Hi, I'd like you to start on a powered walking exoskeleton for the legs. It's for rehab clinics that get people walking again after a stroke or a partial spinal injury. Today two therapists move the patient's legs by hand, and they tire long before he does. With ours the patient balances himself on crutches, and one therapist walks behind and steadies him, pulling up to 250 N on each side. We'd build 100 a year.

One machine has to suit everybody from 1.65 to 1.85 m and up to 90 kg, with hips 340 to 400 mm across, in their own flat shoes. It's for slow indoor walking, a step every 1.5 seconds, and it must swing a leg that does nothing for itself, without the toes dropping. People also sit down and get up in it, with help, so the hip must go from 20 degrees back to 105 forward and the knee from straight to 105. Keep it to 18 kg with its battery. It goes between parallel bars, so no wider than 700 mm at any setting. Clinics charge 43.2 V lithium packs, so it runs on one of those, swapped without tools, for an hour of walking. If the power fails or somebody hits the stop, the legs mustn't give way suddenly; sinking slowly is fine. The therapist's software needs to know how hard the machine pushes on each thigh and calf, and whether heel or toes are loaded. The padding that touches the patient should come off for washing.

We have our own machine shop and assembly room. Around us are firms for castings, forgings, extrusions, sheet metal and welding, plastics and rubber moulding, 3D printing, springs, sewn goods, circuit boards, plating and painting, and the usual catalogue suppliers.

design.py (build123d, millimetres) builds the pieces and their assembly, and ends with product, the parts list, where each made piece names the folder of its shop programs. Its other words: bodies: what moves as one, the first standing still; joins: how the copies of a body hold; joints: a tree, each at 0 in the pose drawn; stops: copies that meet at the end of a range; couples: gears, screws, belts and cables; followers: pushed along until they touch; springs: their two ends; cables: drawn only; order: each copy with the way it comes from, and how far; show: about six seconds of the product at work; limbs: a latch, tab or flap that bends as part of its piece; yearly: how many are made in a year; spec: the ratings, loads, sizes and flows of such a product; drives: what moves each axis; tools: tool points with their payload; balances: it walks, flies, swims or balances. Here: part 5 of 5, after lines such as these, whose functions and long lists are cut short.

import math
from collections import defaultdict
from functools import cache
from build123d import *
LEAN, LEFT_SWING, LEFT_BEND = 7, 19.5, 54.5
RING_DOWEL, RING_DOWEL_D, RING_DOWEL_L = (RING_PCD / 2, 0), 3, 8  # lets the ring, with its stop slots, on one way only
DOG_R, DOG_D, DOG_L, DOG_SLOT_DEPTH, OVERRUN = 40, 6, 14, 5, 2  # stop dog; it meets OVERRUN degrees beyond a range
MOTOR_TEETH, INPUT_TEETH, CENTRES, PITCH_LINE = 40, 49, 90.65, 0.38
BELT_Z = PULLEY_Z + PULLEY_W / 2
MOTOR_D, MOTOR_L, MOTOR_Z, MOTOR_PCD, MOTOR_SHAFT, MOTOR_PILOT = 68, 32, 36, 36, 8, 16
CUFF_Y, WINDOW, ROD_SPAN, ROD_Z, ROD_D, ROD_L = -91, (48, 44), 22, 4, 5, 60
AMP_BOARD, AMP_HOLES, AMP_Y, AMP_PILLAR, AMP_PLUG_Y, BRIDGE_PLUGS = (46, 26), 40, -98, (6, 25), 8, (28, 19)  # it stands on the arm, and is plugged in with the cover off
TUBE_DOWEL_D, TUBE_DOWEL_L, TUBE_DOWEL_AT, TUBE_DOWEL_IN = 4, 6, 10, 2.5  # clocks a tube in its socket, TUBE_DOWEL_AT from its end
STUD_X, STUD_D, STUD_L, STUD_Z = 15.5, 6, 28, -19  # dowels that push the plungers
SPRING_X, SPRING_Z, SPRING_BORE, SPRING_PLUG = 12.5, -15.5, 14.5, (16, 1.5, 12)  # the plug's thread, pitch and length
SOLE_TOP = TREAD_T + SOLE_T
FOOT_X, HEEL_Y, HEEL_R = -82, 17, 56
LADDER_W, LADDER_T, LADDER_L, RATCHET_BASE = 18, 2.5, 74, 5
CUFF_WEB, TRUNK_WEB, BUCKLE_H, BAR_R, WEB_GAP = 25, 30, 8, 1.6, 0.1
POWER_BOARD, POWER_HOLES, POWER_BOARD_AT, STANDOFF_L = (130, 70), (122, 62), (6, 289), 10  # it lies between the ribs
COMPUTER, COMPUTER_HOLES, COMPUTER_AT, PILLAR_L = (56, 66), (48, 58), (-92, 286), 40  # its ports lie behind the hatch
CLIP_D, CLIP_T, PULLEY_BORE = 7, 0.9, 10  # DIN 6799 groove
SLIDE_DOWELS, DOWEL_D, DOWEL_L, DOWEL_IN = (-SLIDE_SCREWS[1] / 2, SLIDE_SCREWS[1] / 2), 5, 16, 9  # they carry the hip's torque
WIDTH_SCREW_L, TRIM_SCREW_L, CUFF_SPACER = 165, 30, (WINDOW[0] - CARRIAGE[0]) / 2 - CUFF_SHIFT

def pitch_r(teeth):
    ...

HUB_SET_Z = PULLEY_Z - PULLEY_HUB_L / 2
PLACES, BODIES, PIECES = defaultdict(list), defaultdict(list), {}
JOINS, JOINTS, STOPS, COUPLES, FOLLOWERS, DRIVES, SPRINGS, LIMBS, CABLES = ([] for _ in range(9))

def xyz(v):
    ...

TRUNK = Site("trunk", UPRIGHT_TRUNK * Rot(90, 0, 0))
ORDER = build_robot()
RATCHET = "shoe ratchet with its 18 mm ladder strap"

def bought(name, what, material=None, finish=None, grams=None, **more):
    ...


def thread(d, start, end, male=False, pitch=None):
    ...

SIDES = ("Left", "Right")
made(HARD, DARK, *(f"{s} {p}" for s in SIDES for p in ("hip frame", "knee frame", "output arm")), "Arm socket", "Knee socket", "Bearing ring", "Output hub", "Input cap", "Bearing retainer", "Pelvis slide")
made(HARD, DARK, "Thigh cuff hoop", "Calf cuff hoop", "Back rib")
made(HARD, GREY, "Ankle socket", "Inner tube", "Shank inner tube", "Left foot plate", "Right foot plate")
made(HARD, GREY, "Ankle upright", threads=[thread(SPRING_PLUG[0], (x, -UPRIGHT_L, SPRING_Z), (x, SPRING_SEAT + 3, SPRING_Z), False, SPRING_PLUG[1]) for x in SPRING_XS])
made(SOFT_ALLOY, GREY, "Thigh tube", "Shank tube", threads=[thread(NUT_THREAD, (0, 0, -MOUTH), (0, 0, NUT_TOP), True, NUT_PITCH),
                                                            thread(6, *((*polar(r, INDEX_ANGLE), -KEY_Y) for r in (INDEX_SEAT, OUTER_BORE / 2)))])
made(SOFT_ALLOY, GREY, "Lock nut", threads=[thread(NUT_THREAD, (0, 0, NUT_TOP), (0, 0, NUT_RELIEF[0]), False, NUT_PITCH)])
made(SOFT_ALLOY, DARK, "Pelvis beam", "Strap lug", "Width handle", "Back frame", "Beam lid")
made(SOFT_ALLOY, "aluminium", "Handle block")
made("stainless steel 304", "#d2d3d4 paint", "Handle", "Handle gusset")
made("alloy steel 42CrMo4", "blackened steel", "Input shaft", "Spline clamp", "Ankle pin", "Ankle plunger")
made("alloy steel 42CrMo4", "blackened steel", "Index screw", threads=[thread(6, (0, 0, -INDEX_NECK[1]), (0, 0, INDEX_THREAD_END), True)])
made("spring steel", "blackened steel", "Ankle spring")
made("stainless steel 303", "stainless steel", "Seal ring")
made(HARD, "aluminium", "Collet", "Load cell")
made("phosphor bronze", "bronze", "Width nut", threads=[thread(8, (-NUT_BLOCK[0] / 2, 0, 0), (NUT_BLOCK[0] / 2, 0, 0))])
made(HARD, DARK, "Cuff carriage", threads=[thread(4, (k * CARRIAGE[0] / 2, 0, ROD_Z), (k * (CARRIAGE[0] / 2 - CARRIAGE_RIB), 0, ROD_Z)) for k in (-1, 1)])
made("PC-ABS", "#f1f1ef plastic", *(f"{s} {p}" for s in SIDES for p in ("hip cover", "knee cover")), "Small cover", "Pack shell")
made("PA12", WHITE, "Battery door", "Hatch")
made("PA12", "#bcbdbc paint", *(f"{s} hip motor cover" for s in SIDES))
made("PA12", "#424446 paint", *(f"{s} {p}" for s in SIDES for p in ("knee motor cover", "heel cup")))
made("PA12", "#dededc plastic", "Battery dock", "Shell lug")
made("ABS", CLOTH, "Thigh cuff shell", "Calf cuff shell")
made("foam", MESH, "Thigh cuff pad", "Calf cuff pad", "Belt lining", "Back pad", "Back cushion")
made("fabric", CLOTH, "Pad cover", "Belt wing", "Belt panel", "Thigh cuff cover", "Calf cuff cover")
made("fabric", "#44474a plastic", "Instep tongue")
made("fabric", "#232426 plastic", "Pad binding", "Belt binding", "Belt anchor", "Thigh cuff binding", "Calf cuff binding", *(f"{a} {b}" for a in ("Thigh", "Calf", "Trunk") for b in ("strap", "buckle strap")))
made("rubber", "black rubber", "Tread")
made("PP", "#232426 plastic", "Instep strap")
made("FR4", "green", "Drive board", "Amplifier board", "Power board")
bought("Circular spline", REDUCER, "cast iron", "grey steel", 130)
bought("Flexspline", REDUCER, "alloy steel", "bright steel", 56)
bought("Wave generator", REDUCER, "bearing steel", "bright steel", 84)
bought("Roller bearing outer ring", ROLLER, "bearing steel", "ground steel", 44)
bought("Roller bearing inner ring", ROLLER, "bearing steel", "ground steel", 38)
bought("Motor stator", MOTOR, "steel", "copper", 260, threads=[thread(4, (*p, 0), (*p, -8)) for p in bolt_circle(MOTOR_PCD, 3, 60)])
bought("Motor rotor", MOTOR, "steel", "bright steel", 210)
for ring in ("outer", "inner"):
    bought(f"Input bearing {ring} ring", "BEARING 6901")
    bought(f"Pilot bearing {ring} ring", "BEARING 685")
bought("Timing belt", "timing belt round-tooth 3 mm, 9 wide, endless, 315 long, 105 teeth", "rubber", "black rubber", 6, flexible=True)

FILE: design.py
bought("Input pulley", "timing pulley HTD 3M, 49 teeth, 9 mm belt, bore 10", "aluminium", "aluminium", 50,
       threads=[thread(4, (PULLEY_BORE / 2, 0, BELT_Z), (pitch_r(INPUT_TEETH) - 2, 0, BELT_Z))])
bought("Motor pulley", "timing pulley HTD 3M, 40 teeth, 9 mm belt, bore 8", "aluminium", "aluminium", 39, threads=[thread(4, (MOTOR_SHAFT / 2, 0, HUB_SET_Z), (10, 0, HUB_SET_Z))])
bought("Friction shim", "diamond-coated friction shim 16 x 32 x 0.2 for a size 20 cup", "steel", "grey steel", 0.8)
bought("Output seal", "shaft seal 65 x 71 x 3, NBR", "rubber NBR", "black rubber", 3)
bought("Encoder ring", "magnetic encoder ring 57 x 65, absolute 18 bit", "steel", "dark grey steel", 12)
bought("Encoder reader", "magnetic encoder reader, absolute 18 bit, 3.3 V", "plastic", "black plastic", 1)
bought("Outer shim", "laminated peel shim 71.5 x 75.9, 0.5 thick in leaves of 0.025", "stainless steel", "stainless steel", 1.2)
bought("Inner shim", "laminated peel shim 60.1 x 65, 0.5 thick in leaves of 0.025", "stainless steel", "stainless steel", 1.1)
bought("Wave washer", "bearing preload wave washer 9 x 10.9, 1.5 free height, 15 N at 0.8", "spring steel", "blackened steel", 0.05)
bought("Lead bush", "slit rubber grommet, bore 8, for a 12 mm hole, push-in", "rubber", "black rubber", 0.5)
for grommet in ("Reader bush", "Ankle grommet"):
    bought(grommet, "slit rubber grommet, bore 2.5, for a 6 mm hole, push-in, sealing", "rubber NBR", "black rubber", 0.2)
bought("Lead clip", "nylon P-clip 5 mm, 10 wide, M4, black", "pa6", "black plastic", 0.6, flexible=True)
bought("Washer", "ISO7089 M4")
bought("Shaft key", "parallel key DIN 6885 A 3 x 3 x 8", "steel", "bright steel", 0.5)
bought("Shaft shim", "supporting ring DIN 988 9 x 15 x 1.2", "spring steel", "bright steel", 1)
bought("Shaft clip", "DIN6799 7")
for pin, size in (("Stop dog", (DOG_D, DOG_L)), ("Slide dowel", (DOWEL_D, DOWEL_L)), ("Ankle stud", (STUD_D, STUD_L)), ("Ring dowel", (RING_DOWEL_D, RING_DOWEL_L)),
                  ("Tube dowel", (TUBE_DOWEL_D, TUBE_DOWEL_L)), ("Guide rod", (ROD_D, ROD_L))):
    bought(pin, "hardened dowel pin {} m6 x {}, steel, ISO 8734".format(*size), "hardened steel, 60 HRC", "ground steel", round(0.0061 * size[0] ** 2 * size[1], 1))
bought("Hinge pin", "ISO2338 3x20")
bought("Knob collar", "ISO4035 M4")
bought("Cuff spacer", "spacer sleeve 4.2 x 7 x 3", "steel", "zinc steel", 0.6)
bought("Trim knob", "knurled knob 16 on an M4 x 30 stud, class 12.9", "steel", "blackened steel", 9, threads=[thread(4, (0, 0, 0), (0, 0, -TRIM_SCREW_L), True)])
bought("Strain gauge", "foil strain gauge, half bridge of two 1000 ohm grids, 9 x 5, for aluminium, 3 to 10 V, with leads", "plastic", "#b8742a plastic", 0.05)
bought("Board pillar", "aluminium round spacer M3 x 25, threaded, outside 6", "aluminium", "aluminium", 1.5, threads=[thread(3, (0, 0, 0), (0, 0, AMP_PILLAR[1]))])
bought("Spring washer", "spring lock washer M6, DIN 7980, square section, 6.1 x 9.9 x 1.6", "spring steel", "blackened steel", 0.6)
bought("Hoop rivet", "semi-tubular rivet 5 x 10, oval head, steel, grips 7.0", "zinc steel", "blackened steel", 1.7, set=True)
bought("Strap rivet", "semi-tubular rivet 4 x 8, oval head, steel, grips 5.6", "zinc steel", "blackened steel", 0.9, set=True)
bought("Buckle rivet", "semi-tubular rivet 4 x 10, oval head, steel, grips 7.1", "zinc steel", "blackened steel", 1.1, set=True)
bought("Sole socket", "miniature round connector, 8 poles, keyed, plug and socket mated", "plastic", "black plastic", 1.5)
bought("Sole sensor", "button load cell 20 x 3, 1 kN, 3 to 10 V", "stainless steel", "stainless steel", 6)
bought("Dog screw", "set screw with dog point ISO 4028 M6x10", "steel", "blackened steel", 1.5, threads=[thread(6, (0, 0, 0), (0, 0, -6.2), True)])
bought("Spring plug", "set screw with flat point ISO 4026 M16x1.5 x 12", "steel", "blackened steel", 14, threads=[thread(SPRING_PLUG[0], (0, 0, 0), (0, 0, -SPRING_PLUG[2]), True, SPRING_PLUG[1])])
bought("Ankle bush", "wrapped composite bush 14 x 16 x 15", "steel, lined with bronze and PTFE", "zinc steel", 5.2)
bought("Thrust washer", "thrust washer 14.2 x 20 x 0.5, steel lined with PTFE", "steel, lined with bronze and PTFE", "zinc steel", 0.6)
bought("Ladder strap", RATCHET, "PA6", "#55585a plastic", 5)
bought("Ratchet", RATCHET, "aluminium", "dark grey steel", 18, threads=[thread(4, (0, 0, 0), (0, -RATCHET_BASE, 0))])
for size, web, grams in (("Cuff", CUFF_WEB, 3), ("Trunk", TRUNK_WEB, 4.5)):
    for half in ("socket", "plug"):
        bought(f"{size} buckle {half}", f"webbing clasp with a V window and a ladder lock, for {web} mm straps", "pom", "#35373a plastic", grams)
    bought(f"{size} keeper", f"sew-on strap keeper for {web} mm webbing", "pom", "black plastic", 2)
bought("Belt washer", "mudguard washer 5.3 x 20 x 1.5", "steel", "blackened steel", 3.4)
bought("Width screw", f"ROD M8x{WIDTH_SCREW_L}")
bought("Width screw collar", "ISO4035 M8")
bought("Standoff", f"STANDOFF M3x{STANDOFF_L}")
bought("Pillar", f"brass pillar, 5.5 across flats, {PILLAR_L} long, tapped M3 at both ends", "brass", "nickel", 7, threads=[thread(3, (0, 0, z), (0, 0, abs(z - 10))) for z in (0, PILLAR_L)])
bought("Brake resistor", "wire-wound resistor in an aluminium case, 10 ohm 50 W", "aluminium", "#c9a648 anodised aluminium", 29)
bought("Controller plug", "moulded plug for a hand controller, 4 poles", "rubber", "white plastic", 1)
bought("Insert", "INSERT M3x4")
bought("Magnet", "MAGNET 6x3")
bought("Battery", "lithium-ion battery pack 12S2P 43.2 V 6 Ah with protection board, thermistor and blind-mate plug", "plastic", "#e4e4e2 plastic", 1350)
bought("Pull tab", "webbing pull tab 20 mm", "fabric", "black plastic", 1)
bought("Battery contact", "blind-mate battery contact in its insulator, one pole, 60 V 30 A", "plastic", "black plastic", 2)
bought("Computer", "single-board computer with CAN and Wi-Fi, 5 V 6 W", "FR4", "green", 55)
bought("Tilt sensor", "inertial measuring unit 5 V, CAN", "plastic", "black plastic", 9)
bought("Stop button", "latching red mushroom stop switch for a 16 mm hole, two break contacts", "plastic", "red plastic", 24, threads=[thread(16, (0, 0, 0), (0, 0, -14), True, 1)])
bought("Power button", "panel push button 16 mm, latching, 3 A", "plastic", "green plastic", 12, threads=[thread(16, (0, 0, 0), (0, 0, -14), True, 1)])
bought("Button nut", "panel nut M16x1", "brass", "nickel", 2, threads=[thread(16, (0, 0, 0), (0, 0, 3), False, 1)])


def stride(right_hip, right_knee, left_hip, left_knee, seconds, **more):
    """A moment of the gait, in degrees of flexion."""
    return {"move": {"right hip": right_hip - LEAN, "right knee": right_knee, "left hip": left_hip - LEAN - LEFT_SWING, "left knee": left_knee - LEFT_BEND, **more}, "seconds": seconds}


product = {
    "name": "Powered lower-limb walking exoskeleton",
    "yearly": 100,
    "pieces": PIECES,
    "bodies": {"trunk": BODIES["trunk"], **BODIES},
    "joins": JOINS,  # every screw in a metal thread also takes medium thread locker
    "joints": JOINTS,
    "stops": STOPS,
    "couples": COUPLES,
    "followers": FOLLOWERS,
    "drives": DRIVES,
    "springs": SPRINGS,
    "limbs": LIMBS,
    # 43.2 V, 30 A fused, from the keyed battery through its two contacts to the power board. Its soft-start transistor switch and an ideal diode feed one bus a leg, fused at 15 A (14 A peak).
    # A leg's lead has four cores of 0.5 mm2 for that bus, two a pole, and four thin ones: logic supply, ENABLE and CAN. It ends at the knee's drive board, with spliced
    #   branches to the hip's drive board and the thigh's amplifier; the shank's amplifier hangs on the knee's board. No motor current crosses an amplifier.
    #   Every leg board on the CAN bus has a crystal, and a TVS array at each of its bus plugs. The bus ends in 120 ohms on each shank's amplifier.
    # 43.2 V, 2 A behind the power button, not cut by the stop: each leg board makes its own 5 V and 3.3 V from it.
    # 43.2 V ENABLE, through one contact of the stop button: each drive board makes its gate drivers' 12 V from it. The other contact opens the switch. The computer reads both back.
    #   A resistor in series with the power button, and one in ENABLE, limit the current that their contacts close on.
    # 5 V, 3 A from the power board's converter: computer and tilt sensor. Above 53.6 V the power board's chopper loads the bus with the brake resistor.
    # Each drive board reaches its motor (phases, Hall sensors, encoder; 7 A peak) and its joint encoder's reader (3.3 V) by a lead each.
    # Each amplifier board reads its cuff's load cell; the shank's also reads the three sole sensors through the tube.
    # The stop and power buttons end on the power board. There are no holding brakes: without ENABLE, or when its watchdog runs out, each drive board shorts its motor,
    #   and the joint sinks slowly. The ideal diode keeps a sinking joint's own voltage from the logic and from ENABLE.
    # There are no fans: the frames take the motors' heat.
    "cables": CABLES,
    "order": ORDER,
    "balances": True,  # it walks, but its wearer balances it, with crutches; alone it hangs on a stand
    "tools": [{"on": f"{s} foot plate-1", "at": xyz((PLACES[f"{s} foot plate"][0] * Pos(k * FOOT_X, 0, SOLE_TOP)).position), "payload_kg": 1.5} for s, k in zip(SIDES, (1, -1))],
    # The payload is the wearer's shod foot. He stands on the floor through the foot plates, and his limbs bear on the cuffs
    "show": [stride(-8, 5, 34, 6, 0.9), stride(20, 58, 10, 4, 0.9), stride(34, 6, -8, 5, 0.9), stride(7, 0, 22, 58, 0.9), stride(7, 0, 70, 95, 1.2), stride(LEAN, 0, LEAN + LEFT_SWING, LEFT_BEND, 1.2)],
    "spec": {"grams": 18000, "volts": 43.2},
}
